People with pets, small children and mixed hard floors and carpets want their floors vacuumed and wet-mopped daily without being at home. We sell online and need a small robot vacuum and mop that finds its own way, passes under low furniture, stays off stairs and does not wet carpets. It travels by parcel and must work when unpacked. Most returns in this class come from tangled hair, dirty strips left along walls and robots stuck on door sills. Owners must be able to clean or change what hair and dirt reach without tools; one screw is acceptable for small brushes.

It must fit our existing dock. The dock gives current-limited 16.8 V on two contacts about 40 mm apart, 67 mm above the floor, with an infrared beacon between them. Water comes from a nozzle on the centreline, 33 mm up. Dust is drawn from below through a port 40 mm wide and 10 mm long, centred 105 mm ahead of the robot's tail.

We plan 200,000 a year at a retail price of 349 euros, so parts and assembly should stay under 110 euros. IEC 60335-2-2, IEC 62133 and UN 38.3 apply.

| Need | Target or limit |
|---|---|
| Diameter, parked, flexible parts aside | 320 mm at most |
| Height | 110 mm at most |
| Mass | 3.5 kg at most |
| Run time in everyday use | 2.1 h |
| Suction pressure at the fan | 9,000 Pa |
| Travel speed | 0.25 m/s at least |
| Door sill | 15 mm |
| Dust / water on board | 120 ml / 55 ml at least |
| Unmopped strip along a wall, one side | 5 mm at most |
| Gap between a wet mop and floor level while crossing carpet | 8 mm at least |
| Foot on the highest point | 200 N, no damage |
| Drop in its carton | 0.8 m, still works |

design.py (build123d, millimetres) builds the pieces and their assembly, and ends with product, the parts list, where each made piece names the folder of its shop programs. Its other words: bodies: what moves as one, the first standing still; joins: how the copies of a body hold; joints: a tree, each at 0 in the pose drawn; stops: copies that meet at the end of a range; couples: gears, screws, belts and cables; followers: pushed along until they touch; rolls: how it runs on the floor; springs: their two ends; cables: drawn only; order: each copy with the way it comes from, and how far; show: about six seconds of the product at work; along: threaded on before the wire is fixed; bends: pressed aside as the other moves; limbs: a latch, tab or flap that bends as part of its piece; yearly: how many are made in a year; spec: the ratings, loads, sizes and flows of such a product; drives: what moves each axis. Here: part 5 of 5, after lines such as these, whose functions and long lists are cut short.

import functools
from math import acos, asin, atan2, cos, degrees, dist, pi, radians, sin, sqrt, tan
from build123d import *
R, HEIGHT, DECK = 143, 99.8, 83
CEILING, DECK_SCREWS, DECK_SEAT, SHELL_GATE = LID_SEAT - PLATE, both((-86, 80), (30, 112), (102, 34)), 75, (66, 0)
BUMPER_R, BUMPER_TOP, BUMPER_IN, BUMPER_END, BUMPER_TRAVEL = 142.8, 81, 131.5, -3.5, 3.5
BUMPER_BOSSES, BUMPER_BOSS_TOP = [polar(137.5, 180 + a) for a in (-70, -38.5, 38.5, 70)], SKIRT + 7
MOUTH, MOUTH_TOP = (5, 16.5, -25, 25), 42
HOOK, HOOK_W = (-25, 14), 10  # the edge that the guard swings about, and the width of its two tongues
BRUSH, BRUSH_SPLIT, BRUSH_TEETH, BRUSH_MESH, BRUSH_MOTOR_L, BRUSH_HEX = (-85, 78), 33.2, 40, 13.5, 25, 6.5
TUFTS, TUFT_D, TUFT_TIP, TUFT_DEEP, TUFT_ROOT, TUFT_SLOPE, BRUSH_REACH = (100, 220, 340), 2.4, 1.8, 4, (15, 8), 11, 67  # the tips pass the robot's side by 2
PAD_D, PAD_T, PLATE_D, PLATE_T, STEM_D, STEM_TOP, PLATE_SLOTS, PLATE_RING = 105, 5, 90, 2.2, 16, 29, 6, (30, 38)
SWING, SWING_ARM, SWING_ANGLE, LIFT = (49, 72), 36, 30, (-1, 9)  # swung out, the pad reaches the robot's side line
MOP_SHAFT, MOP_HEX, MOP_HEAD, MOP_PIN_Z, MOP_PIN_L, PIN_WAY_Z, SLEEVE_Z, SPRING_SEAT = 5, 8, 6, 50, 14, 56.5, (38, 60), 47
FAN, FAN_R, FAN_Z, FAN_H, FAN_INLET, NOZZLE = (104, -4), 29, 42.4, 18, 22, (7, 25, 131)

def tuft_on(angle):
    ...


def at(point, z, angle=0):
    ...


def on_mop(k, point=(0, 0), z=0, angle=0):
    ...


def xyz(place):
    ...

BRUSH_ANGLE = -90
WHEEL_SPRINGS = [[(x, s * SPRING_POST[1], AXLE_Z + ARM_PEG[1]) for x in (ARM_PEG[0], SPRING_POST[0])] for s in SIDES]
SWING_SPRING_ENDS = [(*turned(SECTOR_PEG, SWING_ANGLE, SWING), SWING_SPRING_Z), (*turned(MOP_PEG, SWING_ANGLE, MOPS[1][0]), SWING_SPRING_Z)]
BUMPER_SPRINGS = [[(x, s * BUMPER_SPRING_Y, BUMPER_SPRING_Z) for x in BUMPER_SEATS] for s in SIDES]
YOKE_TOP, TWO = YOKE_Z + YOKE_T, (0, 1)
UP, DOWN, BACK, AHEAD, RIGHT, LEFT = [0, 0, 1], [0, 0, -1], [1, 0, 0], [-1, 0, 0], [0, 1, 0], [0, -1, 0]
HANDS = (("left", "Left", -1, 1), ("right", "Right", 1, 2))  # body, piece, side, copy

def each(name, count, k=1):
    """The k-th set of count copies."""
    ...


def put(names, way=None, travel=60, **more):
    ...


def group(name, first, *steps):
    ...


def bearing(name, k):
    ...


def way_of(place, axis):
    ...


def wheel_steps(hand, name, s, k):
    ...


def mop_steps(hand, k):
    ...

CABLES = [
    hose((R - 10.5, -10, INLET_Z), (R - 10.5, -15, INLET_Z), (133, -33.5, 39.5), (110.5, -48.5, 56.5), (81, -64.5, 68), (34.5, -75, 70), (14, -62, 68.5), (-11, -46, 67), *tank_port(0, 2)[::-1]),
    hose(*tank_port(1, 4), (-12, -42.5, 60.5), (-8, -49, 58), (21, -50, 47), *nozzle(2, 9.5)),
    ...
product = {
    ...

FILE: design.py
    "springs": [
        *[e for (hand, name, s, k), wheel, bumper in zip(HANDS, WHEEL_SPRINGS, BUMPER_SPRINGS) for e in [
            {"copy": f"Wheel spring-{k}", "from": [f"{hand} wheel arm", wheel[0]], "to": ["frame", wheel[1]]},
            {"copy": f"Bumper spring-{k}", "from": ["bumper", bumper[0]], "to": ["frame", bumper[1]]},
            {"copy": f"Mop spring-{k}", "from": [f"{hand} mop float", xyz(on_mop(k - 1, z=STEM_TOP))], "to": [f"{hand} mop spindle", xyz(on_mop(k - 1, z=SPRING_SEAT))]}]],
        {"copy": "Swing spring-1", "from": ["mop swing", SWING_SPRING_ENDS[0]], "to": ["mop arm", SWING_SPRING_ENDS[1]]},
    ],
    # Rails: VBAT, the pack's 14.4 V by three 3 A contacts a pole, behind a 7 A fuse; all loads at their nameplate power draw 6 A, and at 12 V the controller holds the fan back to keep under that;
    #   VM, VBAT through a P-channel switch, which the STM32F103 opens on the stop key or on both wheels dropped, and which falls open when its watchdog resets it or the main switch is off;
    #   3.3 V 2 A (AP63203), started by the main switch, and 5 V 2 A (AP63205), started by the controller; switched off, the pack gives a few microamps;
    #   DOCK, 16.8 V 1.5 A from the two charge contacts through the charge switch, with 100 ohm across the switch to wake a flat pack.
    # On VM: the fan (own driver, 2.8 A; four cores); lift and swing motors (0.1 A, limited to 0.2 A, their peak at the stops), each on a DRV8871, in a six-core lead with its encoder;
    #   behind a 2 A fuse for each side, its wheel motor (own driver, 0.42 A, limited to 0.6 A; five cores: PWM, direction, Hall count), its mop motor (0.35 A, cut at 0.8 A) and, on the right, the side brush (0.14 A, cut at 0.3 A);
    #   behind a third, the roller (0.85 A, cut at 1.8 A). Each brushed motor has an AO3400A, a shunt, a flywheel diode and a pair of wires. No axis has a brake: the lead screw and the gearing hold.
    # On 5 V: the pump (AO3400A, two cores), lidar and line laser (serial lines to the ESP32-S3, four cores each), the loudspeaker (PAM8302, two cores).
    # On 3.3 V, to inputs of the STM32F103: cliff, bumper, wheel drop, wall and carpet sensors (a lead each, from the left or right sensor plug), the stop key and the pack's thermistor.
    #   To the ESP32-S3: the three keys and their lamp (six cores), the dock receiver, the bin sensor and the level probe.
    "cables": CABLES,
    "order": [  # tyres and roller flaps are moulded in place rather than pushed on
        put("Chassis-1"),
        put("Swing bush-1", UP, 70), put("Swing bush-2", UP, 70), put(["Guide rod-1", "Steady rod-1"], UP), put(each("Cliff sensor", 4), UP, 70), put(each("Cliff screw", 4), UP, 70),
        group("caster", "Caster fork-1", put("Caster stem-1", DOWN, 45), put("Caster wheel-1", DOWN, 30), put("Caster pin-1", RIGHT, 40)),
        put("@caster", DOWN, 40), put("Caster clip-1", LEFT, 8), put("Tail roller-1", DOWN, 20), put("Tail pin-1", RIGHT, 20),
        *[step for hand in HANDS for step in wheel_steps(*hand)],
        group("side brush motor", ["Side brush motor-1", "Side brush motor shaft-1"], put("Worm-3", AHEAD, 20)),
        group("side brush lid", "Side brush lid-1", put("Side brush bush-2", DOWN, 20)),
        group("side brush drive", "Side brush case-1", put("Side brush bush-1", UP, 20), put("@side brush motor", UP, 30), put("Side brush worm wheel-1", UP, 30), put("@side brush lid", UP, 20)),
        put("Felt ring-1", UP, 70), put("@side brush drive", UP, 70), put(each("Side brush case screw", 2), UP),
        put([*each("Bumper switch", 2), "Laser sensor-1", "Wall sensor-1", "Carpet sensor-1", "Bin sensor-1", "Speaker-1", "Water pump-1"], UP, 70), put(each("Sensor screw", 8) + each("Pump screw", 2), UP),
        *[step for hand, name, s, k in HANDS for step in mop_steps(hand, k)],
        group("mop arm", "@right mop unit", put("Swing spring-1", DOWN, 20), put("Swing sector-1", DOWN, 20)),  # the spring is hooked at both ends on the bench
        put("@left mop unit", UP), put("@mop arm", UP),
        group("swing drive", ["Swing motor-1", "Swing motor shaft-1"], put("Motor plate-2", DOWN, 15), put(each("Gear motor screw", 2, 2), DOWN, 15), put("Swing pinion-1", DOWN, 15)),
        put("@swing drive", UP), put(each("Motor plate screw", 2, 2), UP),
        group("duct", "Fan duct-1", put("Duct gasket-1", AHEAD, 10), put("Fan gasket-1", UP, 10)), put("@duct", UP),
        put("Swing washer-1", DOWN, 20), put([*each("Housing screw", 6), *each("Mop case screw", 2), *each("Duct screw", 2), "Swing screw-1"], DOWN, 30),  # all in one pass, under a hold-down plate
        group("fan", ["Suction fan-1", "Fan impeller-1"], put(each("Fan grommet", 3), UP, 10), put("Silencer-1", BACK, 10)), put("@fan", UP, 45), put(each("Fan screw", 3), UP, 45),
        group("lift drive", ["Lift motor-1", "Lift lead screw-1"], put("Motor plate-1", UP, 25), put(each("Gear motor screw", 2), UP, 25)),
        put("@lift drive", UP), put(each("Motor plate screw", 2), UP, 30),
        group("yoke", "Lift yoke-1", put("Lift nut-1", UP, 10)), put("@yoke", UP, 30), put(each("Lift washer", 2), UP, 20),
        *[put(f"Lift clip-{k + 1}", way_of(on_mop(k), AHEAD), 8) for k in TWO],
        group("tank", "Water tank-1", put("Tank lid-1", UP, 10), put("Level probe-1", UP, 40)), put("@tank", UP), put(each("Tank screw", 3), UP, 20),
        group("roller drive", "Roller gear case-1", put(bearing("Roller bearing", 1), LEFT, 20), put("Roller idler pin-1", LEFT, 20), put(["Roller motor-1", "Roller motor shaft-1"], RIGHT, 20), put(each("Roller motor screw", 2), LEFT, 20),
              put("Roller gear-1", LEFT, 25), put("Roller idler-1", LEFT, 20), put("Roller pinion-1", LEFT, 20), put("Roller gear cover-1", LEFT, 10), put(each("Roller cover screw", 2), LEFT, 15)),
        group("roller module", "Roller frame-1", put("@roller drive", LEFT, 50), put(each("Roller case screw", 2), RIGHT, 15), put("Bellows-1", UP, 20)),
        put("Main board-1", UP, 30), put(each("Board screw", 4), UP, 30),
        put("@roller module", DOWN, 70), put("Battery pad-1", DOWN), put("Battery-1", DOWN), put("Bottom cover-1", DOWN, 25), put(each("Bottom screw", 4), DOWN, 25),  # with the chassis on its back; the bellows' neck is pinched and drawn up through the shelf
        group("rear panel", "Rear panel-1", put([*each("Charge contact", 2), "Dock receiver-1", "Inlet valve-1"], AHEAD, 25), put(each("Panel screw", 3), AHEAD, 20)), put("@rear panel", BACK, 30),
        group("top", "Top shell-1", put(each("Shell magnet", 2), UP, 15), put("Turret-1", UP, 15), put(each("Turret screw", 4), UP, 30), put("Deck-1", UP, 30), put(each("Deck screw", len(DECK_SCREWS)), DOWN), put(["Lidar-1", "Lidar head-1"], DOWN, 80), put(each("Lidar screw", 4), DOWN),
              put("Key strip-1", DOWN, 65), put("Key board-1", DOWN), put(["Main switch-1", "Main switch slider-1"], DOWN), put(each("Key board screw", 2) + each("Main switch screw", 2), DOWN)),
        put("@top", UP, 65), put(each("Shell screw", 6), DOWN, 80),
        put(each("Bumper spring", 2), AHEAD, 30), group("bumper", "Bumper-1", put("Bumper window-1", BACK, 150)), put("@bumper", AHEAD, 150), put("Bumper strip-1", DOWN, 25), put(each("Bumper screw", len(BUMPER_BOSSES)), DOWN, 30),
        group("roller", "Roller core-1", put("Roller flaps-1", RIGHT, 130), put(bearing("Cap bearing", 1), RIGHT, 10), put("Roller cap-1", RIGHT, 10)),
        put("@roller", path=[[0, 4.2, 0], [0, 0, -40]]),
        group("guard", "Roller guard-1", put("Roller lip-1", DOWN, 10)), put("@guard", turn={"at": [HOOK[0], 0, HOOK[1]], "axis": RIGHT, "angle": 30}, path=[[2.5, 0, -1.2], [0, 0, -30]]),
        group("side brush", "Side brush hub-1", *[put(f"Bristle tuft-{n + 1}", way_of(at(BRUSH, 0, BRUSH_ANGLE) * tuft_on(a).location, UP), 10) for n, a in enumerate(TUFTS)]),
        put("@side brush", DOWN, 20), put("Side brush screw-1", DOWN, 25), put("@left mop", DOWN, 35), put("@right mop", DOWN, 35),
        group("bin cover", "Bin cover-1", put("Bin gasket-1", DOWN, 15)),
        group("bin", "Dust bin-1", put("Bin flap-1", DOWN, 10), put("Inlet flap-1", UP, 30), put("Filter-1", UP), put("@bin cover", UP, 15)), put("@bin", UP, 65),
        group("lid", "Lid-1", put(each("Lid magnet", 2), DOWN, 10)), put("@lid", UP, 25),
    ],
    "show": [
        {"move": {"roll": 200, "lidar": 1080, "roller": 1440, "side brush": 540, "fan": 2160, "left mop spindle": 360, "right mop spindle": -360}, "seconds": 2, "steady": True},
        {"move": {"roll": 330, "lidar": 1800, "roller": 2400, "side brush": 900, "fan": 3600, "left mop spindle": 600, "right mop spindle": -600, "mop swing": -2 * SWING_ANGLE}, "seconds": 1.3, "steady": True},
        {"move": {"roll": 400, "lidar": 2520, "roller": 3360, "side brush": 1260, "fan": 5040, "mop lift": LIFT[1], "bumper": BUMPER_TRAVEL}, "seconds": 1.5, "steady": True},
        {"move": {"roll": 300, "lidar": 3240, "mop lift": 0, "mop swing": 0, "bumper": 0, "left mop spindle": 900, "right mop spindle": -900}, "seconds": 1.5, "steady": True},
    ],
    "spec": {"size": [2 * R, 2 * R, HEIGHT], "grams": 3100, "volts": 14.4, "watts": 20, "run_hours": 2.1,
             "flows": [{"of": "air", "bar": 0.09, "in": [sum(MOUTH[:2]) / 2, 0, MOUTH_TOP], "out": [NOZZLE[2] + 2, sum(NOZZLE[:2]) / 2, FAN_Z + FAN_H / 2], "open": {"inlet flap": 70}}]},
}
